Hand-over note: dairy and syrup customer, rotary lobe pump

The customer moves milk, cream and syrup between tanks and fillers. He wants a sanitary rotary lobe pump, bare shaft, to go onto frames he already has. We expect to sell 300 a year.

**What it must do**
- Deliver 12 m³/h of cream at no more than 1,000 rpm, against up to 7 bar, in either direction.
- No metal may rub in the product, at full pressure or during the 80 °C caustic wash in place.
- One person opens it for inspection in five minutes with one spanner.
- Shaft seals are changed on the frame, with pipes and motor left in place.
- A product leak must show outside and must never reach the lubricant.
- 6,000 running hours at full speed and pressure before a bearing overhaul.

**What it must fit**
- Pipes: 2 inch clamp ends to ISO 2852, tube 50.8 mm outside and 47.5 mm inside, in one straight horizontal line 110 mm above the frame.
- Frame: four M10 holes, 130 mm across by 97 mm along the shaft.
- Drive: 5 kW geared motor, coupling bored 22 mm for a 6 mm key.
- Seal flush water at 0.3 bar, on G1/8 fittings.
- Space: 220 mm between pipe faces, 330 mm along the shaft, 255 mm high.
- Mass: 30 kg at most, as the frame's hoist arm takes no more.

The room is hosed down daily. Everything the product touches must suit food and the wash.

**Money and maker**
Works cost should stay below 2,400 euros. The maker is a small machine-building shop that buys its castings. It has no money for hardened dies, and two fitters build every pump with ordinary gauges.

The designer's answer:

**Flow, force and the shape of the rotors**

12 m³/h at 1,000 rpm is 0.20 litre a turn with no leakage. Rotors that touch nothing always leak back a little, so I aim for 0.25 litre, or 15 m³/h swept. I size for 8 bar, to leave something over the 7 asked. The torque is 800,000 Pa × 0.00025 m³ / 2π = 32 N m. With friction I allow 40 N m, which at 1,000 rpm is 4.2 kW, inside the 5 kW motor.

Straight horizontal ports put the two shafts one above the other. I choose 64 mm centres, three-lobe rotors 88 mm across and a chamber 48 mm deep. The pressure then pushes each rotor sideways with 88 × 48 × 0.8 = 3,400 N. Slimmer rotors, say 76 mm, would have to be 64 mm long for the same volume. Fatter ones, 100 mm across, would need only 37 mm, but a 47.5 mm port no longer opens properly into so shallow a chamber, and the pump grows taller.

Where do the bearings go? With one at each end of the rotors the shafts hardly bend, but the front cover then carries bearings and two more seals, and inspection becomes a strip-down. I overhang the rotors and leave the cover a plain plate. The price is bending: from the rotor's middle to the front bearing's middle is 70 mm, so 3,400 N makes 238 N m. The 76 mm rotors would have made 304 N m, which settles the proportions.

**Stiff shafts on short centres**

A 30 mm shaft carries 238 N m at 90 MPa, or 270 MPa if the notch at the bearing's shoulder triples it; 17-4PH stainless stands some 400 MPa in fatigue. The bearing middles are 53 mm apart, so the front one sees at most 3,400 × 123 / 53 = 7.9 kN at the peak. Over a turn the side force averages perhaps 2,450 N at 8 bar. Deep-groove ball bearings of 30 × 55 mm, rated about 13 kN, would last some 300 hours even at 7 bar. Taper rollers, 30 × 55 × 17, rated about 36 kN, see 2,450 × 123 / 53 = 5.7 kN. They should reach some 466 million turns, (36 / 5.7)^(10/3), or 7,800 hours at 8 bar, as an estimate. They stand back to back, with one spacer between the cups and another between the cones.

The shafts still bend, so the chamber isn't concentric with the rotors. The tips clear it by 0.13 mm at top and bottom and by 0.28 mm at the sides, where the pressure pushes them. Rotors and case are both 316L, for the wash, and that pair galls if it touches.

**Gaps that two fitters can set**

The rotor is 47.7 mm long in a 48 mm chamber, so 0.15 mm at each face. Castings, bearings and shaft add up to more error than that. Rather than pay for tight tolerances, I have the fitters gauge a trial build and grind one plain ring per shaft, behind the rear bearing cup. The cone spacer is ground the same way, for a light preload. Two 0.5 mm shims behind the case move the chamber against both rotors at once.

Between the lobes the gap is 0.2 mm, which at 32 mm radius is only 0.36°. Two gears keyed straight to their shafts would leave that to chance. So the drive gear is keyed, and the lay gear turns on a keyed sleeve until the lobes clear evenly; then six M4 screws clamp it. From the middle, the gears' backlash can shift the lobes by 0.04 mm and each spline's play by 0.06 mm at that radius. That is 0.16 mm at worst, so the gears still meet before the lobes. One spline tooth is missing, so a rotor goes back on only in time. Its screw clamps it against a ground shoulder, so a seal change leaves the face gaps alone.

**Keeping product, water and oil apart**

Each shaft has a bought mechanical seal, a carbide ring in the rotor's back running on a carbon ring in the case. The faces meet 3.5 mm in front of the chamber floor. A 10 mm window in each rotor root sweeps round them, so the wash reaches them. About three quarters of the product pressure closes them: (39.4² − 35²) / (39.4² − 33.5²) = 0.76. Flush water enters at one side of the case, passes behind the faces and leaves at the other, where a leak shows. A lip seal holds the water in. What passes it falls into a room between case and gearbox, with a drain hole below. The gearbox has its own lip seals.

The cover O-ring is 3 mm cord in a 2.3 mm groove, squeezed 23%. Pressure on the cover is about 10 kN, 2.5 kN for each of four M10 studs. Four dome nuts release it.

**Where the money goes**

A stainless gearbox would suit the hoses best, but it is the largest casting and touches no product. The cost aim decides for sand-cast grey iron with a nickel finish, and the rear cover likewise. The iron asks for draft, fillets and stock on the milled faces. Bearing bores and dowel holes come from one datum.

Case, rotors and feet are investment cast in stainless and then machined; at 300 a year their tooling pays and no hardened die is needed. The case wants a cutter's radius where the port stubs meet its sides, and chamber and seal bores cut in one set-up. The rotor is cast solid, with roots wide enough for the cutter, and its spline is broached right through. The ferrules are turned and welded to short stubs on the case. Shafts are turned, hobbed and ground, with run-out for the hob and thread reliefs. The gears are 42CrMo4, hobbed and hardened. Spacers, rings and rotor screws are turned; shims and gasket are laser cut. Bearings, seals, keys, lock nuts, the other screws, plugs, sight glass and breather are bought.

The feet are separate pieces on sloping pads, so the gearbox casting stays compact. The two upper pads are capped spares. They allow the input shaft to sit high, though the leak room would then need a second drain hole and the lifting eye a second thread.

**Building it**

Weld the ferrules, polish the case and press in the seal housings. Build the bearings on each shaft, gauge the end float, grind the cone spacer and build again. Slide the setting rings and then the shafts in from the front and fit the retainers. Try on case and rotors, then grind the setting rings. Gears go in from behind. Then come dowels, shims, case, seals and rotors. Time the lobes, tighten the clamp, and close the rear and front covers. Feet, plugs and eye follow, then 0.29 litre of oil.

**Against the brief**

- *Flow:* 15 m³/h swept at 1,000 rpm. The slip on cream at 7 bar is to be tested; thin milk will slip more. Flow reverses with the shaft.
- *No rubbing:* barely met at 7 bar by estimate, missed at 8; to be tested. I estimate that at 8 bar a rotor's front end moves 0.15 to 0.23 of its 0.28 mm side gap, and a lobe tip tilts 0.08 to 0.10 of the 0.15 mm face gap. A rotor 60 °C hotter than the case takes another 0.04 mm at the tip, and play in pilot and dowels 0.03 mm. At worst that makes 0.30 mm and they touch; at 7 bar it makes 0.27 mm, which leaves only 0.01 mm. So before release the chamber must get wider sides or the shafts more stiffness, and the face gap be reworked for heat. This is the tightest point of the design.
- *Opening:* four nuts and one spanner; the five minutes are to be tested.
- *Seal change:* met for the mechanical seals, which come out at the front. Missed for the lip seals: those behind the case need it and its pipes off, and the one at the input needs the coupling off. Before release I must ask the buyer whether these may be changed with the bearings, when the pump is stripped anyway; if not, they have to be made to come out with pipes and motor in place.
- *Leaks:* they show at the flush outlet, and the drained room is there to keep them from the oil; to be tested.
- *6,000 hours:* the estimate of 7,800 is above it; to be tested.
- *Pipes, frame, coupling and flush fittings:* met, with the port line at 110 mm, 50.8/47.5 mm clamp ends, feet drilled at 130 × 97 mm, a 22 mm shaft with 6 mm key and G1/8 threads.
- *Power:* 4.2 kW calculated at 8 bar; friction is to be tested.
- *Space:* met in length, 296 of 330 mm, and in height, 228 of 255 mm over the eye. The ports, 196 mm across, leave 24 mm of the 220 mm open: unless the buyer can move his pipes in, the ferrules must be longer.
- *Mass:* met, at about 26 kg of the 30.
- *Food and wash:* 316L, 17-4PH, carbide, carbon and HNBR meet the product. EPDM would suit the caustic but can swell in the fat of cream, so every rubber seal that the product touches is food-grade HNBR, which stands both. Cleaning is to be tested, as is whether breather and input seal keep hose water out.
- *Cost:* not costed; it must be, against the 2,400 euros, before release. The iron gearbox, bought seals and rings ground to fit serve it.

Two more weak spots remain. Nothing inside limits the pressure and a shut pipe could burst, so the pump must not run without a relief valve in the line on each side of it, as either port can be the outlet. Each must stay shut at 7 bar and pass the full 15 m³/h by 8 bar. They belong to the pipework and the installer fits them: our offer and the manual must name both, and a tag tied to the input shaft, not in the model yet, must forbid a start until they are in. And where the nickel is damaged, the iron will rust, as will the soft-iron rings under the oil plugs: these must become copper, and the buyer be asked whether he takes the iron or needs stainless. The model still has the lip seals that need pipes or coupling off.

design.py (build123d, millimetres) builds the pieces and their assembly, and ends with product, the parts list, where each made piece names the folder of its shop programs. Its other words: bodies: what moves as one, the first standing still; joins: how the copies of a body hold; joints: a tree, each at 0 in the pose drawn; after: joints that move first; flexible: thin and springy; couples: gears, screws, belts and cables; order: each copy with the way it comes from, and how far; show: about six seconds of the product at work; stands: false if it is held, hung or bolted down; mounted: what a wall, door or bench holds; comes_out: pulls right out; yearly: how many are made in a year; spec: the ratings, loads, sizes and flows of such a product; fills: oil, gas, sand, potting or vacuum in a vessel, not drawn. Part 1 of 2:

FILE: design.py
"""Sanitary rotary lobe pump: 2 inch clamp ports, three-lobe rotors, 0.25 litre a turn, 8 bar."""
import math

from build123d import *


AXIS_Z, CENTRES = 110, 64  # port axis over the floor; shaft to shaft
SHAFTS = [(0, -CENTRES / 2), (0, CENTRES / 2)]  # drive shaft below, lay shaft above
EDGE, LEAD_IN, CHAMFER = 0.3, 0.5, 1
G18, G12 = 9.73, 20.96  # ISO 228 G1/8 and G1/2
TAPS = {4: (0.7, 3.3), 6: (1, 5), 8: (1.25, 6.8), 10: (1.5, 8.5), G18: (0.907, 8.8), G12: (1.814, 19)}  # pitch, tap drill
CLEAR = {4: 4.5, 6: 6.6, 8: 9, 10: 11}  # ISO 273

# Wet end: heights count forward from the back of the rotor case
CASE_W, CASE_H, CASE_L, ARCH_R, COVER_T = 124, 186, 63, 95, 12.5
STUDS = [(x, y) for x in (-51.5, 51.5) for y in (-64.5, 64.5)]
STUD_IN, STUD_OUT, STUD_TAP = 12, 22, 15  # DIN 939 M10, tight on its thread's run-out
PORT_AT, PORT_FACE, STUB_FACE, STUB_R = 32, 98, 70, 4
TUBE_D, PORT_D, CLAMP_D, CLAMP_T, CLAMP_TAPER, BEAD_PCD, BEAD_R = 50.8, 47.5, 64, 2.85, 20, 56.5, 1.5  # ISO 2852 clamp face on 2 inch BS 4825 tube
FERRULE_L, CLAMP_BACK = PORT_FACE - STUB_FACE, CLAMP_T + (CLAMP_D - TUBE_D) / 2 * math.tan(math.radians(CLAMP_TAPER))
FERRULE_OUTSIDE = [(TUBE_D, 0), (TUBE_D, FERRULE_L - CLAMP_BACK), (CLAMP_D, FERRULE_L - CLAMP_T), (CLAMP_D, FERRULE_L)]
PORT_END, SCOOP = 44, 10  # a cone leads each bore up onto the chamber's floor
FLUSH_Y, FLUSH_AT, FLUSH_TAP, FLUSH_MOUTH = 52, 13.5, 9, 10.8  # G1/8: each seal's flush water goes in at one side and out at the other
CHAMBER_W, CHAMBER_H, CHAMBER_L = 88.3, 152, 48  # wider at the sides, where the shafts bend to
FLOOR = CASE_L - CHAMBER_L
CORD, GROOVE_D, GROOVE_W, GROOVE_DEEP = 3, 95, 3.7, 2.3  # the cover O-ring is stretched 3% over the inner wall, which keeps it in
CASE_SCREWS = [(x, y) for x in (-41, 41) for y in (-75, 75)]
SINK_D, SINK_DEEP = 11, 7
DOWELS, DOWEL_D, DOWEL_L, DOWEL_DEEP = [(-20, -80), (20, 80)], 8, 20, 12  # as seen from behind
SHIM_T = 0.5  # moves the chamber against both rotors at once

LOBES, TIP_GAP, LOBE_GAP, FACE_GAP = 3, 0.13, 0.2, 0.15  # the lobe gap outlasts the play of gears and splines
ROTOR_L = CHAMBER_L - 2 * FACE_GAP
TIP_R = (CHAMBER_H - CENTRES) / 2 - TIP_GAP + LOBE_GAP / 2  # before the lobe gap comes off
LOBE_AT = (TIP_R**2 - CENTRES**2 / 4) / (2 * TIP_R - CENTRES * math.cos(math.pi / 2 / LOBES))  # centre of a lobe's arc
ROTOR_AT = FLOOR + FACE_GAP
RECESS_D, RECESS_DEEP = 30, 7
HEAD_D, HEAD_T, HEAD_GLAND, SCREW_L = RECESS_D - 0.2, RECESS_DEEP - 0.1, 4.5, 18  # the M10 rotor screw's head fills its recess
CROSS_L, CROSS_W, CROSS_DEEP, CROSS_R = 22, 4, 2.5, 1  # its slots, for a drag-link socket
HEAD_AT = CASE_L - FACE_GAP - RECESS_DEEP
GLAND_W, GLAND_DEEP = 2.65, 1.5  # for 2 mm O-rings
SPLINE = dict(module=1, teeth=21, pressure_angle=25)  # involute, side fit
SPLINE_D, SPLINE_BORE, SPLINE_PLAY, SPLINE_TIP = SPLINE["module"] * (SPLINE["teeth"] + 2), 19.8, 0.04, 0.1
MASTER_W, MASTER_AT = 3, 9.1  # one tooth is missing, so that a rotor goes on only in time
PILOT_D, PILOT_DEEP, ABUTMENT = 24, 17, 12  # in the rotor's back: the bore that centres it, the face that bears on the shaft

# Flushed mechanical seals: the heads of both rings stand in the chamber, just inside the rotor's roots
SEAL_D, NOSE_BORE, TAIL_D, SHAFT_HOLE = 39.4, 33.5, 35, 31  # three quarters of the pressure closes the faces
GUIDE_D, TAIL_ROOM = TAIL_D + 0.2, TAIL_D + 0.4
FLOAT, STANDING_HEAD, WEAR, TURNING_HEAD, SLIDING_L = 0.5, 3, 1, 1.5, 3.5
SEAL_FACE, SEAL_STEP = FLOOR + FLOAT + STANDING_HEAD, FLOOR - SLIDING_L
BAY_D, BAY_DEEP, WINDOW_W, CUP_D, CUP_DEEP = 40, 5.5, 10, 37.4, 8.5  # in the rotor's back; a window in each root lays the faces open to the flow
HOUSING_D, HOUSING_FIT, HOUSING_FROM, HOUSING_TO, SPRING_AT, SPRING_H = 44, 0.04, -4, 10, 2.5, 3
FLUSH_LIP_OD, FLUSH_LIP_W = 40, 5
PIN_D, PIN_L, PIN_IN, PIN_AT = 2, 6, 3.5, 8  # depth in the rotor, height in the housing
PINS = [(0, -16.4), (0, 16.4)]  # in each rotor
DUCT_D, DUCT_X, DUCT_L, INLET_D, INLET_AT = 4, 57, 42, 5, 5.5  # from the flush ports to the holes in the housings
DUCT_SLANT = math.degrees(math.atan2(FLUSH_Y - CENTRES / 2, DUCT_X))

# Gearbox: stations count backward from its front face
BOX_L, BOX_W, BOX_H, BOX_TAPER, BOX_KNEE, BOX_LEAN, BOX_CROWN, BOX_R, KNEE_R = 150, 101, 167, 2, 36, 10, 130, 13, 50
WALL_AT, LUG_L, LUG_W, LUG_FROM, LUG_TOP, LUG_R = 12, 27, 119, 53.5, 90.5, 11
DRAFT, BLEND = 1.5, 3
LUG_RISE = LUG_W / 2 * math.tan(math.radians(DRAFT))
PAD_X, PAD_Y, PAD_W, PAD_MID, PAD_L, PAD_R, PAD_PITCH, PAD_TAP = 46.5, 75.5, 23.5, 68, 67, 9, 45, 15
SADDLE = (23.5, 103)
PAD_BREAK_AT = 34  # the pads' chamfers begin here, as no cutter gets into the corner at the lugs
TOP, EYE_AT, OIL_AT, BOSS_D, LEVEL_D, LEVEL_X = 85, 40, 125, 30, 27, 48.5
LEVEL_Y = 22  # the lower side port is plugged; the oil stands at the glass in the upper one, over the upper bearings' lowest rollers
ROOM_D, WAIST_W, ROOMS = 73, 52, [(47, 71), (95, BOX_L + 10)]  # oil rooms
OILWAYS, OILWAY_D, OILWAY_END = [(0, -65), (0, 65)], 6, 67
LANTERN_D, LEDGE_D, M6_TAP, CASE_TAP, OIL_TAP = 82, 52, 13, 16, 21
BACK_BOLTS = [(s * x, y) for s in (-1, 1) for x, y in ((27.5, -68), (34, 0), (27.5, 68))]
BACK_W, BACK_H, BACK_R, BACK_T, BACK_SEAT, SPOT_D, BACK_BOSS_D, BACK_BOSS_T = 84, 156, 7, 7, 5.5, 14, 48, 11  # rear cover
GASKET_T, GASKET_SET, BACK_HOLE = 1, 0.85, 27  # thickness free and squeezed
BACK_AT, BACK_WASHER = BOX_L + GASKET_SET, 1.6
BACK_PINS, BACK_PIN_D, BACK_PIN_L, BACK_PIN_IN, BACK_PIN_FIT = [(-36, -11), (36, 11)], 4, 16, 9, 0.01  # centre the cover's lip seal on the shaft

BEARING_D, BEARING_OD, BEARING_T, CUP_T = 30, 55, 17, 13  # ISO 355 32006
FRONT_AT, SPACER_L, SPACER_BORE, SPACER_HOLE, SLIP = 22, 36, 47, 10, 0.06
SPACER_HOLES = [at * Pos(Z=SPACER_L / 2) * Rot(Y=90) for at in PolarLocations(BEARING_OD / 2, 4)]  # one is under the oil, however it is turned
SETTING_T, FITTING = 2.5, 0.8  # cone spacers and setting rings are turned FITTING too long, and ground to suit their shaft
PRELOAD, TAKE_UP = 0.02, 0.05  # of the bearings as mounted; the end float that the cones' fits and the tight nut take up
CONE_SPACER_L = SPACER_L + TAKE_UP - PRELOAD
REAR_AT, CONE_SPACER_BORE = FRONT_AT + BEARING_T + SPACER_L, BEARING_D + 0.2
LEDGE_AT = REAR_AT + CUP_T + SETTING_T
RETAINER_D, RETAINER_T, RETAINER_FLAT, RETAINER_GAP, RETAINER_GLAND = 80, 5, CENTRES / 2 - 0.5, 0.5, 8.5  # the flange stands clear, so that it clamps the cups
RETAINER_AT = WALL_AT - RETAINER_GAP - RETAINER_T
RETAINER_L = FRONT_AT + BEARING_T - CUP_T - RETAINER_AT
RETAINER_OUTSIDE = [(BEARING_OD - SLIP - 2 * EDGE, RETAINER_L), (BEARING_OD - SLIP, RETAINER_L - CHAMFER), (BEARING_OD - SLIP, RETAINER_T), (RETAINER_D, RETAINER_T)]
RETAINER_SCREWS = [(x, y) for x in (-24, 24) for y in (-24, 24)]
FRONT_LIP_OD, REAR_LIP_OD, LIP_W, LIP_SEAT = 47, 35, 7, 7.5  # DIN 3760
RETAINER_LIP, RETAINER_HOLE, CAGE_D, CAGE_AT = 2, 36, 52, 16
RETAINER_INSIDE = [(CAGE_D, RETAINER_L), (CAGE_D, CAGE_AT), (FRONT_LIP_OD, RETAINER_LIP + LIP_SEAT), (FRONT_LIP_OD, RETAINER_LIP), (RETAINER_HOLE, RETAINER_LIP), (RETAINER_HOLE, 0)]

GEAR = dict(module=2, teeth=32, pressure_angle=20)
GEAR_D, BACKLASH = GEAR["module"] * (GEAR["teeth"] + 2), 0.04  # off each gear
HUB_AT, HUB_L, HUB_D, GEAR_W, GEAR_BORE = 106, 26, 40, 20, 25
SLEEVE_BORE, SLEEVE_D, SLEEVE_L, RING_D, RING_BORE, RING_T, RING_PCD, SLEEVE_TAP = 22, 48, HUB_L - 0.5, 56, 33, 9, 40, 10  # timing clamp
RING_SCREWS = [(at.position.X, at.position.Y) for at in PolarLocations(RING_PCD / 2, 6, 30)]
GEAR_KEY, SLEEVE_KEY, INPUT_KEY = (8, 7, 20, 4), (6, 6, 20, 3.5), (6, 6, 32, 3.5)  # DIN 6885: width, height, length, depth in the shaft
HUB_KEYWAY, SLEEVE_KEYWAY = GEAR_BORE / 2 + 3.3, SLEEVE_BORE / 2 + 2.8
NOSE_AT, NECK_AT, LAND_AT, COLLAR_AT, SHOULDER_AT = -55.5, -43, -32, 18, -SHIM_T - ROTOR_AT - ABUTMENT
NECK_D, NECK_R, COLLAR_D, RELIEF_W, NOSE_TAP, NOSE_CENTRE, CENTRE_D = 18, 2, 37, 3, 21, 11.5, 5
TIGHT, PRESS, EASY, LOCATE = 0.015, 0.02, 0.02, 0.03  # fits of bearing cones and dowels, of pins and keys, of hubs, of what slides onto dowels and pilots
INPUT_D, INPUT_END = 22, 200
GEAR_KEY_AT, INPUT_KEY_AT = HUB_AT + 11.5, INPUT_END - 19
BEARING_THREAD = (30, 1.5, REAR_AT + BEARING_T - 1, HUB_AT)  # diameter, pitch, from, to
DRIVE_THREAD, LAY_THREAD = (25, 1.5, HUB_AT + HUB_L - 1, 146), (20, 1, HUB_AT + HUB_L - 1, 143)
DRIVE_SHAFT = (DRIVE_THREAD, INPUT_END, [(GEAR_KEY, GEAR_BORE, GEAR_KEY_AT), (INPUT_KEY, INPUT_D, INPUT_KEY_AT)])
LAY_SHAFT = (LAY_THREAD, LAY_THREAD[3], [(SLEEVE_KEY, SLEEVE_BORE, GEAR_KEY_AT)])

FOOT_X, FOOT_W, FOOT_PITCH, FOOT_T, FOOT_R = 65, 32, 97, 8.5, 2.5
FOOT_HOLES = [(FOOT_X, s * FOOT_PITCH / 2) for s in (-1, 1)]
LEG_IN, LEG_NECK, LEG_OUT, LEG_T, LEG_R = 33.5, 43, 50, 7.5, 5
WASHER_T, BREATHER_FLUTES = 1.5, 8
WASHER_SET = 1.25  # the sight glass's rubber washer, squeezed

UP, DOWN = (Align.CENTER, Align.CENTER, Align.MIN), (Align.CENTER, Align.CENTER, Align.MAX)
PADS = [Plane((sx * PAD_X, sy * PAD_Y, PAD_MID), x_dir=(0, 0, 1), z_dir=(sx, sy, 0)) for sy in (1, -1) for sx in (1, -1)]
PAD_HOLES = [Pos(s * PAD_PITCH / 2, 0) for s in (-1, 1)]
FILLER, DRAIN = (Plane((0, s * TOP, OIL_AT), x_dir=(0, 0, 1), z_dir=(0, s, 0)) for s in (1, -1))
LEVEL, SIGHT = (Plane((s * LEVEL_X, -s * LEVEL_Y, OIL_AT), x_dir=(0, 0, 1), z_dir=(s, 0, 0)) for s in (1, -1))
EYE, EYE_SEAT_D, EYE_TAP = Plane((0, TOP - 0.5, EYE_AT), x_dir=(0, 0, 1), z_dir=(0, 1, 0)), 20, 15
LEAK, LEAK_L = Plane((0, -LUG_TOP, WALL_AT / 2), z_dir=(0, -1, 0)), 20  # drains the gap behind the case
FOOT_SEAT = Plane((PAD_X, 0, AXIS_Z - PAD_Y), x_dir=(0, 1, 0), z_dir=(-1, 0, 1))
SEALS = [Rot(Z=a) * Pos(*SHAFTS[1]) for a in (180, 0)]
HOUSING_PINS = [Rot(Z=a) * Pos(HOUSING_D / 2, 0, PIN_AT) * Rot(Y=90) for a in (-90, 90)]
INLETS = [Rot(Z=a) * Pos(HOUSING_D / 2, 0, INLET_AT) * Rot(Y=90) for a in (DUCT_SLANT, 180 - DUCT_SLANT)]
DUCT_MOUTHS = [Vector(s * DUCT_X, FLUSH_Y - CENTRES / 2, FLUSH_AT) for s in (1, -1)]
DUCTS = [seal * Plane(mouth, z_dir=mouth - inlet.position).location for seal in SEALS for mouth, inlet in zip(DUCT_MOUTHS, INLETS)]


def polar(r, degrees):
    return Vector(r, 0).rotate(Axis.Z, degrees)


def turned(*points):
    """A half section of (diameter, z) points, revolved about z."""
    with BuildPart() as part:
        with BuildSketch(Plane.XZ):
            Polygon(*[(d / 2, z) for d, z in points], align=None)
        revolve(axis=Axis.Z)
    return part.part


def ring(bore, outside, z0, z1):
    return turned((bore, z0), (outside, z0), (outside, z1), (bore, z1))


def gland(d, z):
    """The groove for a 2 mm O-ring in a diameter d."""
    return ring(d - 2 * GLAND_DEEP, d + 1, z - GLAND_W / 2, z + GLAND_W / 2)


def lead_in(d, z, deep):
    """The chamfer that eases an O-ring into a bore whose mouth is at z."""
    return turned((0, z), (d + 2 * abs(deep), z), (d, z + deep), (0, z + deep))


def drill_depth(d, depth):
    return depth + 3 * TAPS[d][0]


def tapped(d, depth):
    """A blind tapped hole below z = 0, with its tap drill."""
    core, deep = TAPS[d][1], drill_depth(d, depth)
    return turned((0, 0), (d, 0), (d, -depth), (core, -depth), (core, -deep), (0, -deep - 0.3 * core))


def reamed(d, depth):
    """A blind reamed hole below z = 0, with its drill."""
    core = round(d - 0.2, 1)
    return turned((0, 0), (d, 0), (d, -depth), (core, -depth), (core, -depth - 1), (0, -depth - 1 - 0.3 * core))


def relief_d(d, pitch):
    return d - 1.4 * pitch


def hexagon(flats, z0, z1):
    with BuildPart() as part:
        with BuildSketch(Plane.XY.offset(z0)):
            RegularPolygon(flats / 2, 6, major_radius=False)
        extrude(amount=z1 - z0)
        add(turned((0, z1), (0.96 * flats, z1), (1.2 * flats, z1 - 0.07 * flats), (1.2 * flats, z0), (0, z0)), mode=Mode.INTERSECT)
    return part.part


def flank(module, teeth, pressure_angle, thinner, tip=0, steps=6):
    """(radius, degrees from the tooth's middle) up an involute flank, from root to tip."""
    pitch, alpha = module * teeth / 2, math.radians(pressure_angle)
    base, root = pitch * math.cos(alpha), pitch - 1.25 * module
    radii = [root + (2.25 * module + tip) * k / steps for k in range(steps + 1)]
    half = (math.pi * module / 2 - thinner) / 2 / pitch + math.tan(alpha) - alpha
    return [(r, math.degrees(half - math.tan(a := math.acos(min(base / r, 1))) + a)) for r in radii]


def toothed(form, thinner, tip=0):
    """The outline of a gear or spline, with a tooth on +x."""
    side, step = flank(**form, thinner=thinner, tip=tip), 360 / form["teeth"]
    with BuildSketch() as sketch:
        with BuildLine():
            for k in range(form["teeth"]):
                rise = Spline([polar(r, k * step - a) for r, a in side])
                fall = Spline([polar(r, k * step + a) for r, a in side[::-1]])
                RadiusArc(rise @ 1, fall @ 0, -side[-1][0])
                RadiusArc(fall @ 1, (rise @ 0).rotate(Axis.Z, step), -side[0][0])
        make_face()
    return sketch.sketch


def splined(thinner, tip=0):
    """The spline, without its tooth on +x."""
    with BuildSketch() as sketch:
        add(toothed(SPLINE, thinner, tip))
        with Locations((MASTER_AT, 0)):
            Rectangle(SPLINE_D, MASTER_W, align=(Align.MIN, Align.CENTER), mode=Mode.SUBTRACT)
    return sketch.sketch


def arched(width=CASE_W, stock=0):
    """The outline of cover, case and gearbox lugs."""
    with BuildSketch() as sketch:
        Rectangle(width + 2 * stock, 2 * CASE_H)
        for s in (1, -1):
            with Locations((0, s * (ARCH_R - CASE_H / 2))):
                Circle(ARCH_R + stock, mode=Mode.INTERSECT)
    return sketch.sketch


def make_rotor_case():
    sides = [Plane((s * CASE_W / 2, 0, PORT_AT), x_dir=(0, 0, 1), z_dir=(s, 0, 0)) for s in (1, -1)]
    with BuildPart() as case:
        extrude(arched(), CASE_L)
        chamfer(case.faces().filter_by(Plane.XY).edges(), EDGE)
        with Locations(*sides):
            Cylinder(TUBE_D / 2, STUB_FACE - CASE_W / 2, align=UP)
        fillet(case.edges().filter_by(lambda e: e.is_closed and abs(e.center().X) < STUB_FACE - 1), STUB_R)
        with BuildSketch(Plane.XY.offset(CASE_L)):
            SlotOverall(CHAMBER_H, CHAMBER_W, rotation=90)
        extrude(amount=-CHAMBER_L, mode=Mode.SUBTRACT)
        with BuildSketch(Plane.XY.offset(CASE_L)):
            SlotCenterToCenter(CENTRES, GROOVE_D + GROOVE_W, rotation=90)
            SlotCenterToCenter(CENTRES, GROOVE_D - GROOVE_W, rotation=90, mode=Mode.SUBTRACT)
        extrude(amount=-GROOVE_DEEP, mode=Mode.SUBTRACT)
        with Locations(*sides):
            end = PORT_END - CASE_W / 2
            add(turned((0, FERRULE_L), (PORT_D, FERRULE_L), (PORT_D, end), (PORT_D - 2 * SCOOP, end - SCOOP), (0, end - SCOOP)), mode=Mode.SUBTRACT)
            with Locations((FLUSH_AT - PORT_AT, -FLUSH_Y), (FLUSH_AT - PORT_AT, FLUSH_Y)):
                add(tapped(G18, FLUSH_TAP), mode=Mode.SUBTRACT)
                Cone(0, FLUSH_MOUTH / 2, FLUSH_MOUTH / 2, align=DOWN, mode=Mode.SUBTRACT)
        with Locations(*DUCTS):
            add(turned((0, 0), (DUCT_D, 0), (DUCT_D, -DUCT_L), (0, -DUCT_L - 0.3 * DUCT_D)), mode=Mode.SUBTRACT)
        with Locations(*SHAFTS):
            Hole(GUIDE_D / 2)
            Hole(HOUSING_D / 2, HOUSING_TO)
            add([ring(0, SEAL_D, SEAL_STEP, FLOOR), lead_in(SEAL_D, FLOOR, -EDGE), lead_in(HOUSING_D, 0, LEAD_IN)], mode=Mode.SUBTRACT)
        with Locations(-Plane.XY), Locations(*DOWELS):
            add(reamed(DOWEL_D + LOCATE, DOWEL_DEEP), mode=Mode.SUBTRACT)
        with Locations(Plane.XY.offset(CASE_L)):
            with Locations(*STUDS):
                add(tapped(10, STUD_TAP), mode=Mode.SUBTRACT)
            with Locations(*CASE_SCREWS):
                CounterBoreHole(CLEAR[6] / 2, SINK_D / 2, SINK_DEEP)
    return case.part


def make_seal_housing():
    """Pressed into the back of the case; it carries the standing ring's spring and pins, and the lip seal that keeps the flush water in."""
    with BuildPart() as housing:
        add(ring(SHAFT_HOLE, HOUSING_D + HOUSING_FIT, HOUSING_FROM, HOUSING_TO))
        chamfer(housing.edges().group_by(Axis.Z)[-1].sort_by(SortBy.RADIUS)[-1], LEAD_IN)
        add(ring(0, TAIL_ROOM, SPRING_AT, HOUSING_TO), mode=Mode.SUBTRACT)
        add([ring(0, FLUSH_LIP_OD, HOUSING_FROM, HOUSING_FROM + FLUSH_LIP_W), lead_in(FLUSH_LIP_OD, HOUSING_FROM, LEAD_IN)], mode=Mode.SUBTRACT)
        for places, d in ((HOUSING_PINS, PIN_D - PRESS), (INLETS, INLET_D)):
            with Locations(*places):
                Hole(d / 2, PIN_L)
    return housing.part


def make_front_cover():
    with BuildPart() as cover:
        extrude(arched(), COVER_T)
        chamfer(cover.faces().filter_by(Plane.XY).edges(), EDGE)
        with Locations(*STUDS):
            Hole(CLEAR[10] / 2)
    return cover.part


def make_ferrule():
    with BuildPart() as ferrule:
        add(turned((PORT_D, 0), *FERRULE_OUTSIDE, (PORT_D, FERRULE_L)))
        with Locations((0, 0, FERRULE_L)):
            Torus(BEAD_PCD / 2, BEAD_R, mode=Mode.SUBTRACT)
    return ferrule.part


def root_points(steps=16):
    """The hollow between two lobes: the envelope of the other rotor's lobe as it rolls through."""
    points = []
    for k in range(steps + 1):
        turn = (k / steps - 0.5) * 180 / LOBES
        lobe = polar(CENTRES, turn) - polar(LOBE_AT, 2 * turn)
        point = lobe + (polar(CENTRES / 2, turn) - lobe).normalized() * (TIP_R - LOBE_AT + LOBE_GAP / 2)
        points.append(point.rotate(Axis.Z, 180 / LOBES))
    return points


def make_rotor():
    with BuildPart() as rotor:
        with BuildSketch():
            with BuildLine():
                for turn in range(0, 360, 360 // LOBES):
                    root = Spline([p.rotate(Axis.Z, turn) for p in root_points(32)])
                    ThreePointArc((root @ 1).rotate(Axis.Z, -360 / LOBES), polar(TIP_R - LOBE_GAP / 2, turn), root @ 0)
            make_face()
            add(splined(0, SPLINE_TIP), mode=Mode.SUBTRACT)
            Circle(SPLINE_BORE / 2, mode=Mode.SUBTRACT)
        extrude(amount=ROTOR_L)
        with Locations((0, 0, ROTOR_L)):
            CounterSinkHole(RECESS_D / 2, RECESS_D / 2 + LEAD_IN, RECESS_DEEP, 90)
        with PolarLocations(BAY_D / 2, LOBES, 180 / LOBES):
            Box(WINDOW_W, WINDOW_W, BAY_DEEP, align=UP, mode=Mode.SUBTRACT)
        for d, depth in ((BAY_D, BAY_DEEP), (CUP_D, CUP_DEEP), (TAIL_ROOM, ABUTMENT), (PILOT_D, PILOT_DEEP)):
            Hole(d / 2, depth)
        add([lead_in(CUP_D, BAY_DEEP, EDGE), lead_in(PILOT_D, ABUTMENT, LEAD_IN)], mode=Mode.SUBTRACT)
        with Locations((0, 0, ABUTMENT)), Locations(*PINS):
            Hole((PIN_D - PRESS) / 2, PIN_IN)
    return rotor.part


def make_rotor_screw():
    with BuildPart() as slot:
        with BuildSketch(Plane.XY.offset(HEAD_T - CROSS_DEEP)):
            SlotOverall(CROSS_L, CROSS_W)
        extrude(amount=HEAD_T)
        fillet(slot.edges().group_by(Axis.Z)[0], CROSS_R)
    with BuildPart() as screw:
        Cylinder(5, SCREW_L, align=DOWN)
        chamfer(screw.edges().sort_by(Axis.Z)[0], CHAMFER)
        add(ring(relief_d(10, 1.5), 11, -RELIEF_W, 0), mode=Mode.SUBTRACT)
        Cylinder(HEAD_D / 2, HEAD_T, align=UP)
        add(gland(HEAD_D, HEAD_GLAND), mode=Mode.SUBTRACT)
        with Locations(Rot(Z=0), Rot(Z=90)):
            add(slot.part, mode=Mode.SUBTRACT)
    return screw.part


def lug_outline():
    with BuildSketch() as sketch:
        add(arched(LUG_W))
        side = [(0, LUG_FROM - LUG_RISE), (LUG_W, LUG_FROM + LUG_RISE), (LUG_W, LUG_TOP - 2 * LUG_RISE), (0, LUG_TOP)]
        Polygon(*side, *[(-x, y) for x, y in side[2:0:-1]], align=None, mode=Mode.INTERSECT)
        lower, upper = sketch.vertices().filter_by(lambda v: abs(v.X) > LUG_W / 2 - 1).group_by(Axis.Y)
        fillet(upper, LUG_R)
        fillet(sketch.vertices().filter_by(lambda v: abs(v.Y - lower[0].Y) < 0.01), BLEND + 1)
    return sketch.sketch


def make_shim():
    with BuildPart() as shim:
        with BuildSketch():
            add(lug_outline())
            with Locations(SHAFTS[1]):
                Circle(LANTERN_D / 2, mode=Mode.SUBTRACT)
            with Locations(*CASE_SCREWS):
                Circle(CLEAR[6] / 2, mode=Mode.SUBTRACT)
            with Locations(*DOWELS):
                Circle(CLEAR[DOWEL_D] / 2, mode=Mode.SUBTRACT)
        extrude(amount=SHIM_T)
    return shim.part


def box_outline(width, height, corner):
    """Upright sides that lean in beyond the shafts, under a shallow crown."""
    lean = height / 2 * math.tan(math.radians(BOX_LEAN))
    side = [(width / 2 - lean, -BOX_KNEE - height / 2), (width / 2, -BOX_KNEE), (width / 2, BOX_KNEE), (width / 2 - lean, BOX_KNEE + height / 2)]
    with BuildSketch() as sketch:
        Polygon(*side, *[(-x, -y) for x, y in side], align=None)
        for s in (1, -1):
            with Locations((0, s * (BOX_CROWN - height / 2))):
                Circle(BOX_CROWN, mode=Mode.INTERSECT)
        fillet(sketch.vertices().filter_by(lambda v: abs(v.Y) > BOX_KNEE + 1), corner)
        fillet(sketch.vertices().filter_by(lambda v: abs(v.Y) < BOX_KNEE + 1), KNEE_R)
    return sketch.sketch


def room_outline():
    with BuildSketch() as sketch:
        with Locations(*SHAFTS):
            Circle(ROOM_D / 2)
        Rectangle(WAIST_W, CENTRES)
        fillet(sketch.vertices().filter_by(lambda v: abs(v.Y) < CENTRES / 4), 2 * BLEND)
    return sketch.sketch


def faces_on(part, *planes):
    return [face for plane in planes for face in part.faces().filter_by(plane) if abs(plane.to_local_coords(face.center()).Z) < 0.01]


def borders(part, *planes):
    return ShapeList(edge for face in faces_on(part, *planes) for edge in face.outer_wire().edges())


def gearbox_outside(milled=False):
    """The gearbox before it is cored and bored; it parts on x = 0."""
    half = PAD_W / 2 * math.sqrt(0.5)
    with BuildPart() as saddle:  # two foot pads
        with BuildSketch(Plane.XY.offset(SADDLE[0])):
            Polygon((0, BOX_KNEE), (PAD_X + 2 * half - PAD_Y + BOX_KNEE, BOX_KNEE), (PAD_X + half, PAD_Y - half), (PAD_X - half, PAD_Y + half), (0, TOP), align=None)
        extrude(amount=SADDLE[1] - SADDLE[0])
        draft(saddle.faces().sort_by(Axis.Z)[-1], Plane.YZ, DRAFT)
        fillet(saddle.edges().filter_by(lambda e: (e % 0).X * (e % 0).Y > 0.4), PAD_R)
        fillet(saddle.edges().filter_by(lambda e: e.center().Z > PAD_MID).sort_by(Axis.Y)[-1], PAD_R - 1)
        if milled:
            unbroken = saddle.part.split(Plane.XY.offset(PAD_BREAK_AT), Keep.BOTTOM)
            chamfer(borders(saddle.part, PADS[0]), EDGE)
            add(unbroken)
        mirror(about=Plane.YZ)
    with BuildPart() as lug:
        extrude(lug_outline(), LUG_L)
        split(bisect_by=Plane.YZ)
        draft(lug.faces().sort_by(Axis.Z)[-1], Plane.YZ, DRAFT)
        fillet(lug.faces().sort_by(Axis.Z)[-1].edges().filter_by(lambda e: e.center().X > 1), BLEND - 1)
        mirror(about=Plane.YZ)
    with BuildPart() as box:
        extrude(Pos(0, 0, WALL_AT) * box_outline(BOX_W, BOX_H, BOX_R), BOX_L - WALL_AT, taper=BOX_TAPER)
        add(lug.part)
        fillet(box.edges(Select.NEW).filter_by(lambda e: e.center().Z > WALL_AT + 0.1), BLEND + 1)
        add(saddle.part)
        fillet(box.edges(Select.NEW).filter_by(lambda e: e.center().Z > 2 * LUG_L), BLEND)
        with Locations(FILLER):
            Cone(BOSS_D / 2 + 0.5, BOSS_D / 2, 12, align=DOWN)
        fillet(box.edges(Select.NEW), BLEND)
        split(bisect_by=Plane.XZ, keep=Keep.BOTTOM)
        mirror(about=Plane.XZ)
        with Locations(LEVEL, SIGHT):
            Cone(LEVEL_D / 2 + BLEND, LEVEL_D / 2, 5, align=DOWN)
        fillet(box.edges(Select.NEW), BLEND)
    return box.part


def oil_room(start, end):
    with BuildPart() as room:
        extrude(Pos(0, 0, start) * room_outline(), end - start)
        fillet(room.faces().filter_by(Plane.XY).edges(), BLEND)
    return room.part


def make_gearbox():
    with BuildPart() as box:  # the edges of its milled faces are broken where a hand meets them
        add(gearbox_outside(milled=True))
        add([oil_room(*span) for span in ROOMS], mode=Mode.SUBTRACT)
        with Locations(*SHAFTS):
            Hole(LANTERN_D / 2, WALL_AT)
            Hole(BEARING_OD / 2, LEDGE_AT)
            Hole(LEDGE_D / 2)
            add(lead_in(BEARING_OD, WALL_AT, CHAMFER), mode=Mode.SUBTRACT)
            with Locations(-Plane.XY.offset(WALL_AT)), Locations(*RETAINER_SCREWS):
                add(tapped(6, M6_TAP), mode=Mode.SUBTRACT)
        with Locations(-Plane.XY), Locations(*CASE_SCREWS):
            add(tapped(6, CASE_TAP), mode=Mode.SUBTRACT)
        with Locations(*DOWELS):
            Hole((DOWEL_D - TIGHT) / 2, DOWEL_DEEP)
        with Locations(Plane.XY.offset(BOX_L)):
            with Locations(*BACK_BOLTS):
                add(tapped(6, M6_TAP), mode=Mode.SUBTRACT)
            with Locations(*BACK_PINS):
                Hole((BACK_PIN_D - BACK_PIN_FIT) / 2, BACK_PIN_IN)
            with Locations(*OILWAYS):
                Hole(OILWAY_D / 2, BOX_L - OILWAY_END)
        with Locations(*PADS), Locations(*PAD_HOLES):
            add(tapped(8, PAD_TAP), mode=Mode.SUBTRACT)
        with Locations(FILLER, DRAIN, LEVEL, SIGHT):
            Hole(G12 / 2, OIL_TAP)
        with Locations(EYE):
            Cylinder(EYE_SEAT_D / 2, 5, align=UP, mode=Mode.SUBTRACT)
            add(tapped(8, EYE_TAP), mode=Mode.SUBTRACT)
        with Locations(LEAK):
            Hole(OILWAY_D / 2, LEAK_L)
        chamfer(borders(box.part, Plane.XY, Plane.XY.offset(BOX_L), FILLER, DRAIN), EDGE)
        chamfer(borders(box.part, Plane.XY.offset(WALL_AT)).filter_by(lambda e: abs(e.center().Y) < BOX_KNEE), EDGE)
    return box.part


def rear_cover_casting():
    with BuildPart() as cover:
        extrude(box_outline(BACK_W, BACK_H, BACK_R), BACK_T, taper=DRAFT)
        fillet(cover.faces().sort_by(Axis.Z)[-1].edges(), BLEND - 0.5)
        with Locations(SHAFTS[0]):
            Cone(BACK_BOSS_D / 2 + 1, BACK_BOSS_D / 2, BACK_BOSS_T, align=UP)
        fillet(cover.edges(Select.NEW), BLEND)
        fillet(cover.edges().sort_by(Axis.Z)[-1], BLEND - 1)
    return cover.part


def make_rear_cover():
    with BuildPart() as cover:
        add(rear_cover_casting())
        with Locations(-Plane.XY.shift_origin(SHAFTS[0])):
            CounterSinkHole(REAR_LIP_OD / 2, REAR_LIP_OD / 2 + LEAD_IN, LIP_SEAT, 90)
            Hole(BACK_HOLE / 2)
        with Locations(*BACK_BOLTS), Locations((0, 0, BACK_T)):
            CounterBoreHole(CLEAR[6] / 2, SPOT_D / 2, BACK_T - BACK_SEAT)
        with Locations(*BACK_PINS):
            Hole((BACK_PIN_D + LOCATE) / 2)
    return cover.part


def make_gasket():
    with BuildPart() as gasket:
        with BuildSketch():
            add(box_outline(BACK_W, BACK_H, BACK_R))
            add(room_outline(), mode=Mode.SUBTRACT)
            with Locations(*BACK_BOLTS):
                Circle(CLEAR[6] / 2, mode=Mode.SUBTRACT)
            with Locations(*BACK_PINS):
                Circle(CLEAR[BACK_PIN_D] / 2, mode=Mode.SUBTRACT)
        extrude(amount=GASKET_T)
    return gasket.part


def foot_casting():
    lip = FOOT_SEAT.from_local_coords((0, -PAD_W / 2, 0))
    nose = lip - FOOT_SEAT.z_dir * LEG_T
    with BuildPart() as leg:
        with BuildSketch(Plane.XZ) as section:
            Polygon((LEG_IN, 0), (LEG_OUT, 0), (LEG_NECK, nose.Z - nose.X + LEG_NECK), (nose.X, nose.Z), (lip.X, lip.Z), (LEG_IN, lip.Z - lip.X + LEG_IN), align=None)
            fillet(section.vertices().filter_by(lambda v: v.X < LEG_NECK + 1), LEG_R)
        extrude(amount=PAD_L / 2, both=True)
        fillet(leg.edges().filter_by(Axis(lip, FOOT_SEAT.z_dir)), PAD_R)
        fillet(leg.edges().sort_by_distance(nose)[0], FOOT_R)
    with BuildPart() as foot:
        with BuildSketch(), Locations((FOOT_X, 0)):
            SlotCenterToCenter(FOOT_PITCH, FOOT_W, rotation=90)
        extrude(amount=FOOT_T)
        fillet(foot.edges().group_by(Axis.Z)[-1], FOOT_R)
        add(leg.part)
        fillet(foot.edges(Select.NEW).filter_by(lambda e: e.center().Z > 0.1), BLEND)
    return foot.part


def make_foot():
    with BuildPart() as foot:
        add(foot_casting())
        with Locations(*FOOT_HOLES):
            Hole(CLEAR[10] / 2)
        with Locations(FOOT_SEAT), Locations(*PAD_HOLES):
            Hole(CLEAR[8] / 2, LEG_T + 1)
    return foot.part


def shaft_steps(thread, end, keys):
    """(diameter, from, to, chamfer, ground) from the rotor end to the gear end."""
    seats = FRONT_AT + BEARING_T, BEARING_THREAD[2] - 1, thread[2] - 1
    return [
        (SPLINE_D, NOSE_AT, LAND_AT - NECK_R, LEAD_IN, False),
        (PILOT_D - LOCATE, LAND_AT - NECK_R, SHOULDER_AT, 0, True),
        (BEARING_D, SHOULDER_AT, COLLAR_AT, LEAD_IN, True),  # the lip seals' track
        (COLLAR_D, COLLAR_AT, FRONT_AT, LEAD_IN, False),
        (BEARING_D + TIGHT, FRONT_AT, seats[0], 0, True),
        (BEARING_D, seats[0], seats[1], 0, True),
        (BEARING_THREAD[0], seats[1], HUB_AT, CHAMFER, False),
        (keys[0][1] - EASY, HUB_AT, seats[2], 0, True),
        (thread[0], seats[2], thread[3], CHAMFER, False),
    ] + [(INPUT_D, thread[3], end, CHAMFER, True)] * (end > thread[3])


def shaft_profile(thread, end, keys, stock=0):
    """(diameter, station) along a shaft; each step is chamfered at the end that faces away from the collar."""
    points = []
    for d, start, stop, edge, ground in shaft_steps(thread, end, keys):
        d += stock * ground
        points += [(d - 2 * edge, start), (d, start + edge), (d, stop)] if stop <= FRONT_AT else [(d, start), (d, stop - edge), (d - 2 * edge, stop)]
    return list(dict.fromkeys(points))


def shaft(thread, end, keys):
    with BuildPart() as gaps:
        add(ring(0, SPLINE_D + 1, NOSE_AT, NECK_AT + NECK_R))
        extrude(Pos(0, 0, NOSE_AT) * splined(SPLINE_PLAY), LAND_AT - NOSE_AT, mode=Mode.SUBTRACT)
    with BuildPart() as part:
        add(turned((0, NOSE_AT + NOSE_CENTRE / 2 * math.sqrt(3)), (NOSE_CENTRE, NOSE_AT), *shaft_profile(thread, end, keys), (CENTRE_D, end), (0, end - CENTRE_D / 2 * math.sqrt(3))))
        with BuildSketch(Plane.XZ), Locations((NECK_D / 2, NECK_AT)):  # run-out for the hob
            RectangleRounded(NECK_D, LAND_AT - NECK_AT, NECK_R, align=Align.MIN)
        revolve(axis=Axis.Z, mode=Mode.SUBTRACT)
        add(gaps.part, mode=Mode.SUBTRACT)
        for d, pitch, start, _ in (BEARING_THREAD, thread):
            add(ring(relief_d(d, pitch), COLLAR_D, start - RELIEF_W, start), mode=Mode.SUBTRACT)
        for (width, height, length, depth), d, at in keys:
            with BuildSketch(Plane.YZ.offset(d / 2 - depth)), Locations((0, at)):
                SlotOverall(length, width - PRESS, rotation=90)
            extrude(amount=height, mode=Mode.SUBTRACT)
        with Locations(-Plane.XY.offset(NOSE_AT)):
            add(tapped(10, NOSE_TAP), mode=Mode.SUBTRACT)
    return part.part


def make_drive_shaft():
    return shaft(*DRIVE_SHAFT)


def make_lay_shaft():
    return shaft(*LAY_SHAFT)


def keyed_bore(d, key, reach):
    with BuildSketch() as sketch:
        Circle(d / 2)
        Rectangle(reach, key[0], align=(Align.MIN, Align.CENTER))
    return sketch.sketch


def make_drive_gear():
    with BuildPart() as gear:
        Cylinder(HUB_D / 2, HUB_L, align=UP)
        extrude(Pos(0, 0, HUB_L - GEAR_W) * toothed(GEAR, BACKLASH), GEAR_W)
        extrude(keyed_bore(GEAR_BORE, GEAR_KEY, HUB_KEYWAY), HUB_L, mode=Mode.SUBTRACT)
    return gear.part


def make_lay_gear():
    with BuildPart() as gear:
        extrude(toothed(GEAR, BACKLASH), GEAR_W)
        Hole(SLEEVE_D / 2)
    return gear.part


def make_timing_sleeve():
    """Keyed to the lay shaft; its gear is turned on it until the lobes clear, then clamped."""
    with BuildPart() as sleeve:
        Cylinder(RING_D / 2, HUB_L - GEAR_W, align=UP)
        Cylinder((SLEEVE_D - EASY) / 2, SLEEVE_L, align=UP)
        extrude(keyed_bore(SLEEVE_BORE, SLEEVE_KEY, SLEEVE_KEYWAY), SLEEVE_L, mode=Mode.SUBTRACT)
        with Locations((0, 0, SLEEVE_L)), Locations(*RING_SCREWS):
            add(tapped(4, SLEEVE_TAP), mode=Mode.SUBTRACT)
    return sleeve.part


def make_clamp_ring():
    with BuildPart() as clamp:
        add(ring(RING_BORE, RING_D, 0, RING_T))
        with Locations(*RING_SCREWS):
            Hole(CLEAR[4] / 2)
    return clamp.part


def make_cup_spacer():
    with BuildPart() as spacer:
        add(ring(SPACER_BORE, BEARING_OD - SLIP, 0, SPACER_L))
        with Locations(*SPACER_HOLES):
            Hole(SPACER_HOLE / 2, SPACER_HOLE)
    return spacer.part


def make_cone_spacer():
    """Ground PRELOAD shorter than leaves no end float, with its own two cones on their shaft and the nut tight."""
    return ring(CONE_SPACER_BORE, COLLAR_D, 0, CONE_SPACER_L)


def make_setting_ring():
    """Lies between a shaft's rear cup and the ledge; ground after a trial build, until that shaft's rotor has equal face gaps."""
    return ring(LEDGE_D, BEARING_OD - SLIP, 0, SETTING_T)


def make_bearing_retainer():
    with BuildPart() as retainer:
        add(turned(*RETAINER_OUTSIDE, (RETAINER_D, 0), *RETAINER_INSIDE[::-1]))
        add(gland(BEARING_OD - SLIP, RETAINER_GLAND), mode=Mode.SUBTRACT)
        split(bisect_by=Plane.XZ.offset(-RETAINER_FLAT))
        with Locations(*RETAINER_SCREWS):
            Hole(CLEAR[6] / 2)
    return retainer.part


# Bought parts


def make_bearing_cup():
    return turned((44.1, 0), (BEARING_OD, 0), (BEARING_OD, CUP_T), (51.6, CUP_T))


def make_bearing_cone():
    return turned((BEARING_D, 0), (35.5, 0), (35.5, 2), (45.2, 2), (51.5, CUP_T), (42.5, 14.5), (39, BEARING_T), (BEARING_D + 2, BEARING_T), (BEARING_D, BEARING_T - 1))


def make_lock_nut(d, outside, width):
    # its three locking screws are left undrawn
    with BuildPart() as nut:
        add(turned((d, 0), (outside - 5, 0), (outside, 2.5), (outside, width), (d, width)))
        with PolarLocations(outside / 2, 3, 60):
            Box(4, 5, width, align=UP, mode=Mode.SUBTRACT)
    return nut.part


def make_lip_seal(d, outside, width=LIP_W):
    # drawn as it sits; free, it is wider than its bore and narrower than its shaft
    section = [(0.2, 0), (0.95, 0), (1, 0.1), (1, 1), (0.75, 1), (0.75, 0.3), (0.3, 0.3), (0.3, 0.9), (0.2, 0.9), (0, 0.8), (0, 0.65), (0.2, 0.3)]
    return turned(*[(d + u * (outside - d), v * width) for u, v in section])


def notches(z0, z1):
    """Where a seal ring's tail straddles its two pins."""
    with BuildPart() as slot, Locations((0, 0, z0)):
        Box(PIN_D + 0.4, SEAL_D, z1 - z0, align=UP)
    return slot.part


def make_turning_face():
    """Floats in its rubber cup, driven by two pins; it comes off with the rotor."""
    head, end = SEAL_FACE + TURNING_HEAD, ROTOR_AT + ABUTMENT - FLOAT
    with BuildPart() as face:
        add(turned((SHAFT_HOLE, SEAL_FACE), (SEAL_D, SEAL_FACE), (SEAL_D, head), (TAIL_D, head), (TAIL_D, end - CHAMFER), (TAIL_D - 2 * EDGE, end), (SHAFT_HOLE, end)))
        add(notches(end - PIN_L + PIN_IN, end), mode=Mode.SUBTRACT)
    return face.part


def make_turning_face_cup(squeeze=0.25):
    head, flange, end = SEAL_FACE + TURNING_HEAD, ROTOR_AT + BAY_DEEP, ROTOR_AT + CUP_DEEP
    return turned((TAIL_D - squeeze, head), (SEAL_D, head), (SEAL_D, flange), (CUP_D + squeeze, flange), (CUP_D + squeeze, end - CHAMFER), (CUP_D - CHAMFER, end), (TAIL_D + LEAD_IN, end), (TAIL_D - squeeze, end - CHAMFER))


def make_standing_face():
    """Slides in the case; its head stands proud of the floor, where fingers take it once the rotor is off."""
    back, head = SPRING_AT + SPRING_H, FLOOR + FLOAT
    with BuildPart() as face:
        add(turned((SHAFT_HOLE, back), (TAIL_D - 2 * EDGE, back), (TAIL_D, back + CHAMFER), (TAIL_D, head), (SEAL_D, head), (SEAL_D, SEAL_FACE),
                   (NOSE_BORE, SEAL_FACE), (NOSE_BORE, SEAL_FACE - WEAR), (SHAFT_HOLE, SEAL_FACE - WEAR)))
        add(notches(back, HOUSING_TO), mode=Mode.SUBTRACT)
    return face.part


def make_standing_face_ring(squeeze=0.25):
    """Fills its seat level with the floor; the tail slides in its narrow bead."""
    return turned((TAIL_ROOM, SEAL_STEP), (SEAL_D - LEAD_IN, SEAL_STEP), (SEAL_D + squeeze, FLOOR - 2), (SEAL_D + squeeze, FLOOR),
                  (TAIL_D, FLOOR), (TAIL_D - squeeze, FLOOR - 0.5), (TAIL_D - squeeze, FLOOR - 1.5))


def make_wave_spring(thick=0.45, waves=3.5):
    """Two turns of flat wire, crest on crest."""
    rise = SPRING_H / 2 - thick - 0.01
    crests = [0, rise] * 3 + [0] + [SPRING_H - thick, SPRING_H - thick - rise] * 3 + [SPRING_H - thick]
    heights = [a + (b - a) * math.sin(math.radians(15 * k)) ** 2 for a, b in zip(crests, crests[1:]) for k in range(6)] + crests[-1:]
    rims = [Edge.make_spline([polar(d / 2, 30 * k / waves) + (0, 0, z) for k, z in enumerate(heights)]) for d in (SHAFT_HOLE, TAIL_D)]
    with BuildPart() as spring:
        extrude(Face.make_surface_from_curves(*rims), amount=thick, dir=(0, 0, 1))
    return spring.part


def make_o_ring(bore, cord=2):
    return Torus((bore + cord) / 2, cord / 2)


def make_cover_o_ring():
    with BuildPart() as seal:
        with BuildSketch(mode=Mode.PRIVATE) as groove:
            SlotCenterToCenter(CENTRES, GROOVE_D - GROOVE_W + CORD - 0.1, rotation=90)
        with BuildSketch(Plane(groove.wire() @ 0, z_dir=groove.wire() % 0)):
            Circle(CORD / 2)
        sweep(path=groove.wire())
    return seal.part


def make_key(width, height, length):
    with BuildPart() as key:
        with BuildSketch():
            SlotOverall(length, width)
        extrude(amount=height)
        chamfer(key.faces().filter_by(Plane.XY).edges(), EDGE)
    return key.part


def make_pin(d, length):
    with BuildPart() as pin:
        Cylinder(d / 2, length, align=UP)
        chamfer(pin.edges().filter_by(GeomType.CIRCLE), 0.06 * d)
    return pin.part


def make_cap_screw(d, length, head, socket):
    with BuildPart() as screw:
        add(turned((0, -length), (d, -length), (d, 0), (head, 0), (head, d), (0, d)))
        add(hexagon(socket, d / 2, 2 * d), mode=Mode.SUBTRACT)
    return screw.part


def make_hex_bolt(d, length, flats, head):
    with BuildPart() as bolt:
        Cylinder(d / 2, length, align=DOWN)
        chamfer(bolt.edges().sort_by(Axis.Z)[0], TAPS[d][0] / 2)
        add(hexagon(flats, 0, head))
    return bolt.part


def make_dome_nut():
    with BuildPart() as nut:
        Cylinder(7.6, 20, align=UP)
        fillet(nut.edges().sort_by(Axis.Z)[-1], 7.5)
        add(hexagon(16, 0, 8))
        Hole(5, 12)
    return nut.part


def make_eye_bolt():
    with BuildPart() as eye:  # JIS B 1168 M8
        add(turned((0, -13), (8, -13), (8, 0), (16, 0), (16, 2), (6, 5), (0, 5)))
        with Locations((0, 0, 17)):
            Torus(13.15, 3.15, rotation=(90, 0, 0))
    return eye.part


def make_breather():
    with BuildPart() as cap:
        add(turned((0, -15.5), (17, -15.5), (17, -14.5), (10, -14.5), (10, -11), (G12, -11), (G12, 0), (23, 0), (23, 1.3), (30.5, 1.3), (30.5, 14.5), (26, 16.7), (8, 17), (8, 17.4), (0, 17.4)))
        with BuildSketch(Plane.XY.offset(1.3)), PolarLocations(17.2, BREATHER_FLUTES):
            RectangleRounded(6, 5.5, 1)
        extrude(amount=17, mode=Mode.SUBTRACT)
        with Locations((0, 0, -12.5)):  # the vent begins behind a splash guard
            Box(12, 2, 2, mode=Mode.SUBTRACT)
        with Locations((0, 0, 5)):  # and opens under the rim
            Cylinder(3, 18.5, align=DOWN, mode=Mode.SUBTRACT)
            Box(27, 2, 2, mode=Mode.SUBTRACT)
            with PolarLocations(12.5, 2):
                Cylinder(0.9, 4, align=DOWN, mode=Mode.SUBTRACT)
    return cap.part


def make_oil_plug():
    with BuildPart() as plug:
        add(turned((0, -12), (G12, -12), (G12, 0), (26, 0), (26, 2), (0, 2)))
        add(hexagon(21, 2, 7))
    return plug.part


def make_sight_glass():
    with BuildPart() as glass:
        add(make_oil_plug())
        add(ring(0, 14, -12, 4), mode=Mode.SUBTRACT)
    return glass.part


def make_sealing_ring():
    return ring(21.2, 26, 0, WASHER_T)


def make_rear_washer():
    return ring(6.4, 12, 0, BACK_WASHER)


def make_hole_cap():
    # its ribs grip the thread's crests; stem and hole are drawn at the thread's full size
    return turned((5, -7), (8.08, -7), (8.08, 0), (15.5, 0), (15.5, 0.5), (8, 1.5), (0, 1.5), (0, 0), (5, 0))

if __name__ == "__main__":
    BOX = Plane((0, 0, AXIS_Z), x_dir=(-1, 0, 0), z_dir=(0, 1, 0)).location  # z runs backward
    WET = Plane((0, -SHIM_T, AXIS_Z), x_dir=(1, 0, 0), z_dir=(0, -1, 0)).location  # z runs forward
    DRIVE, LAY = AFT = [BOX * Pos(*at) * Rot(Z=90) for at in SHAFTS]  # keys up
    FORE, GLANDS, OVER = [WET * Pos(*at) * Rot(Z=90) for at in SHAFTS], [WET * at for at in SEALS], Rot(X=180)
    foot, ferrule, rotor, rotor_screw, shim = make_foot(), make_ferrule(), make_rotor(), make_rotor_screw(), make_shim()
    retainer, spacer, cup, cone = make_bearing_retainer(), make_cup_spacer(), make_bearing_cup(), make_bearing_cone()
    assembly = Compound(children=[
        BOX * make_gearbox(),  # Gearbox-1
        *[Pos(0, PAD_MID) * Rot(Z=a) * foot for a in (180, 0)],  # Foot
        *[BOX * pad.offset(LEG_T).location * hole * make_hex_bolt(8, 18, 13, 5.3) for pad in PADS[2:] for hole in PAD_HOLES],  # Foot bolt
        *[BOX * pad.location * hole * make_hole_cap() for pad in PADS[:2] for hole in PAD_HOLES],  # Hole cap
        BOX * EYE.location * make_eye_bolt(),  # Lifting eye-1
        BOX * FILLER.location * make_breather(),  # Breather-1
        *[BOX * port.location * make_sealing_ring() for port in (LEVEL, DRAIN)],  # Sealing ring
        *[BOX * port.offset(WASHER_T).location * make_oil_plug() for port in (LEVEL, DRAIN)],  # Oil plug
        BOX * SIGHT.offset((WASHER_SET - WASHER_T) / 2).location * make_sealing_ring(),  # Sight glass washer-1
        BOX * SIGHT.offset(WASHER_SET).location * make_sight_glass(),  # Sight glass-1
        BOX * Pos(Z=(BOX_L + BACK_AT - GASKET_T) / 2) * make_gasket(),  # Gasket-1
        BOX * Pos(Z=BACK_AT) * make_rear_cover(),  # Rear cover-1
        *[BOX * Pos(x, y, BOX_L - BACK_PIN_IN) * make_pin(BACK_PIN_D, BACK_PIN_L) for x, y in BACK_PINS],  # Rear dowel
        *[BOX * Pos(x, y, BACK_AT + BACK_SEAT) * make_rear_washer() for x, y in BACK_BOLTS],  # Rear washer
        *[BOX * Pos(x, y, BACK_AT + BACK_SEAT + BACK_WASHER) * Rot(Z=30) * make_hex_bolt(6, 18, 10, 4) for x, y in BACK_BOLTS],  # Rear bolt
        DRIVE * Pos(Z=BACK_AT + LIP_SEAT) * OVER * make_lip_seal(INPUT_D, REAR_LIP_OD),  # Rear lip seal-1
        DRIVE * make_drive_shaft(),  # Drive shaft-1
        LAY * make_lay_shaft(),  # Lay shaft-1
        *[at * seat * cup for at in AFT for seat in (Pos(Z=FRONT_AT + BEARING_T) * OVER, Pos(Z=REAR_AT))],  # Bearing cup
        *[at * seat * cone for at in AFT for seat in (Pos(Z=FRONT_AT + BEARING_T) * OVER, Pos(Z=REAR_AT))],  # Bearing cone
        *[at * Pos(Z=FRONT_AT + BEARING_T) * spacer for at in AFT],  # Cup spacer
        *[at * Pos(Z=FRONT_AT + BEARING_T) * make_cone_spacer() for at in AFT],  # Cone spacer
        *[at * Pos(Z=LEDGE_AT - SETTING_T) * make_setting_ring() for at in AFT],  # Setting ring
        *[at * Pos(Z=REAR_AT + BEARING_T) * make_lock_nut(30, 45, 12) for at in AFT],  # Bearing nut
        DRIVE * Pos(GEAR_BORE / 2 - GEAR_KEY[3], 0, GEAR_KEY_AT) * Rot(Y=90) * make_key(*GEAR_KEY[:3]),  # Gear key-1
        LAY * Pos(SLEEVE_BORE / 2 - SLEEVE_KEY[3], 0, GEAR_KEY_AT) * Rot(Y=90) * make_key(*SLEEVE_KEY[:3]),  # Sleeve key-1
        DRIVE * Pos(INPUT_D / 2 - INPUT_KEY[3], 0, INPUT_KEY_AT) * Rot(Y=90) * make_key(*INPUT_KEY[:3]),  # Drive key-1
        DRIVE * Pos(Z=HUB_AT) * make_drive_gear(),  # Drive gear-1
        DRIVE * Pos(Z=HUB_AT + HUB_L) * make_lock_nut(25, 38, 12),  # Drive gear nut-1
        LAY * Pos(Z=HUB_AT) * make_timing_sleeve(),  # Timing sleeve-1
        LAY * Pos(Z=HUB_AT + HUB_L - GEAR_W) * Rot(Z=180 / GEAR["teeth"]) * make_lay_gear(),  # Lay gear-1
        LAY * Pos(Z=HUB_AT + HUB_L) * make_clamp_ring(),  # Clamp ring-1
        *[LAY * Pos(x, y, HUB_AT + HUB_L + RING_T) * make_cap_screw(4, 16, 7, 3) for x, y in RING_SCREWS],  # Clamp screw
        LAY * Pos(Z=HUB_AT + SLEEVE_L) * make_lock_nut(20, 32, 10),  # Lay gear nut-1
        *[BOX * Rot(Z=a) * Pos(*SHAFTS[0], RETAINER_AT) * retainer for a in (0, 180)],  # Bearing retainer
        *[at * Pos(Z=RETAINER_AT + RETAINER_GLAND) * make_o_ring(51.5) for at in AFT],  # Retainer O-ring
        *[at * Pos(Z=RETAINER_AT + RETAINER_LIP) * make_lip_seal(BEARING_D, FRONT_LIP_OD) for at in AFT],  # Front lip seal
        *[at * Pos(x, y, RETAINER_AT) * OVER * make_cap_screw(6, 16, 10, 5) for at in AFT for x, y in RETAINER_SCREWS],  # Retainer screw
        *[BOX * Pos(x, y, DOWEL_DEEP - 1 - DOWEL_L) * make_pin(DOWEL_D, DOWEL_L) for x, y in DOWELS],  # Dowel
        *[BOX * Pos(Z=-SHIM_T) * Rot(Z=a) * shim for a in (180, 0)],  # Shim
        WET * make_rotor_case(),  # Rotor case-1
        *[WET * Pos(s * STUB_FACE, 0, PORT_AT) * Rot(Y=s * 90) * ferrule for s in (-1, 1)],  # Ferrule
        *[WET * Pos(x, y, CASE_L - SINK_DEEP) * make_cap_screw(6, 70, 10, 5) for x, y in CASE_SCREWS],  # Case screw
        *[at * make_seal_housing() for at in GLANDS],  # Seal housing
        *[at * Pos(Z=HOUSING_FROM) * make_lip_seal(BEARING_D, FLUSH_LIP_OD, FLUSH_LIP_W) for at in GLANDS],  # Flush lip seal
        *[at * hole * Pos(Z=-0.1 - PIN_L) * make_pin(PIN_D, PIN_L) for at in GLANDS for hole in HOUSING_PINS],  # Seal pin
        *[at * Pos(Z=SPRING_AT) * Rot(Z=15) * make_wave_spring() for at in GLANDS],  # Wave spring
        *[at * make_standing_face() for at in GLANDS],  # Standing seal face
        *[at * make_standing_face_ring() for at in GLANDS],  # Standing face ring
        *[at * make_turning_face() for at in FORE],  # Turning seal face
        *[at * make_turning_face_cup() for at in FORE],  # Turning face cup
        *[at * Pos(Z=ROTOR_AT) * rotor for at in FORE],  # Rotor
        *[at * Pos(x, y, ROTOR_AT + ABUTMENT + PIN_IN - PIN_L) * make_pin(PIN_D, PIN_L) for at in FORE for x, y in PINS],  # Rotor pin
        *[at * Pos(Z=HEAD_AT) * rotor_screw for at in FORE],  # Rotor screw
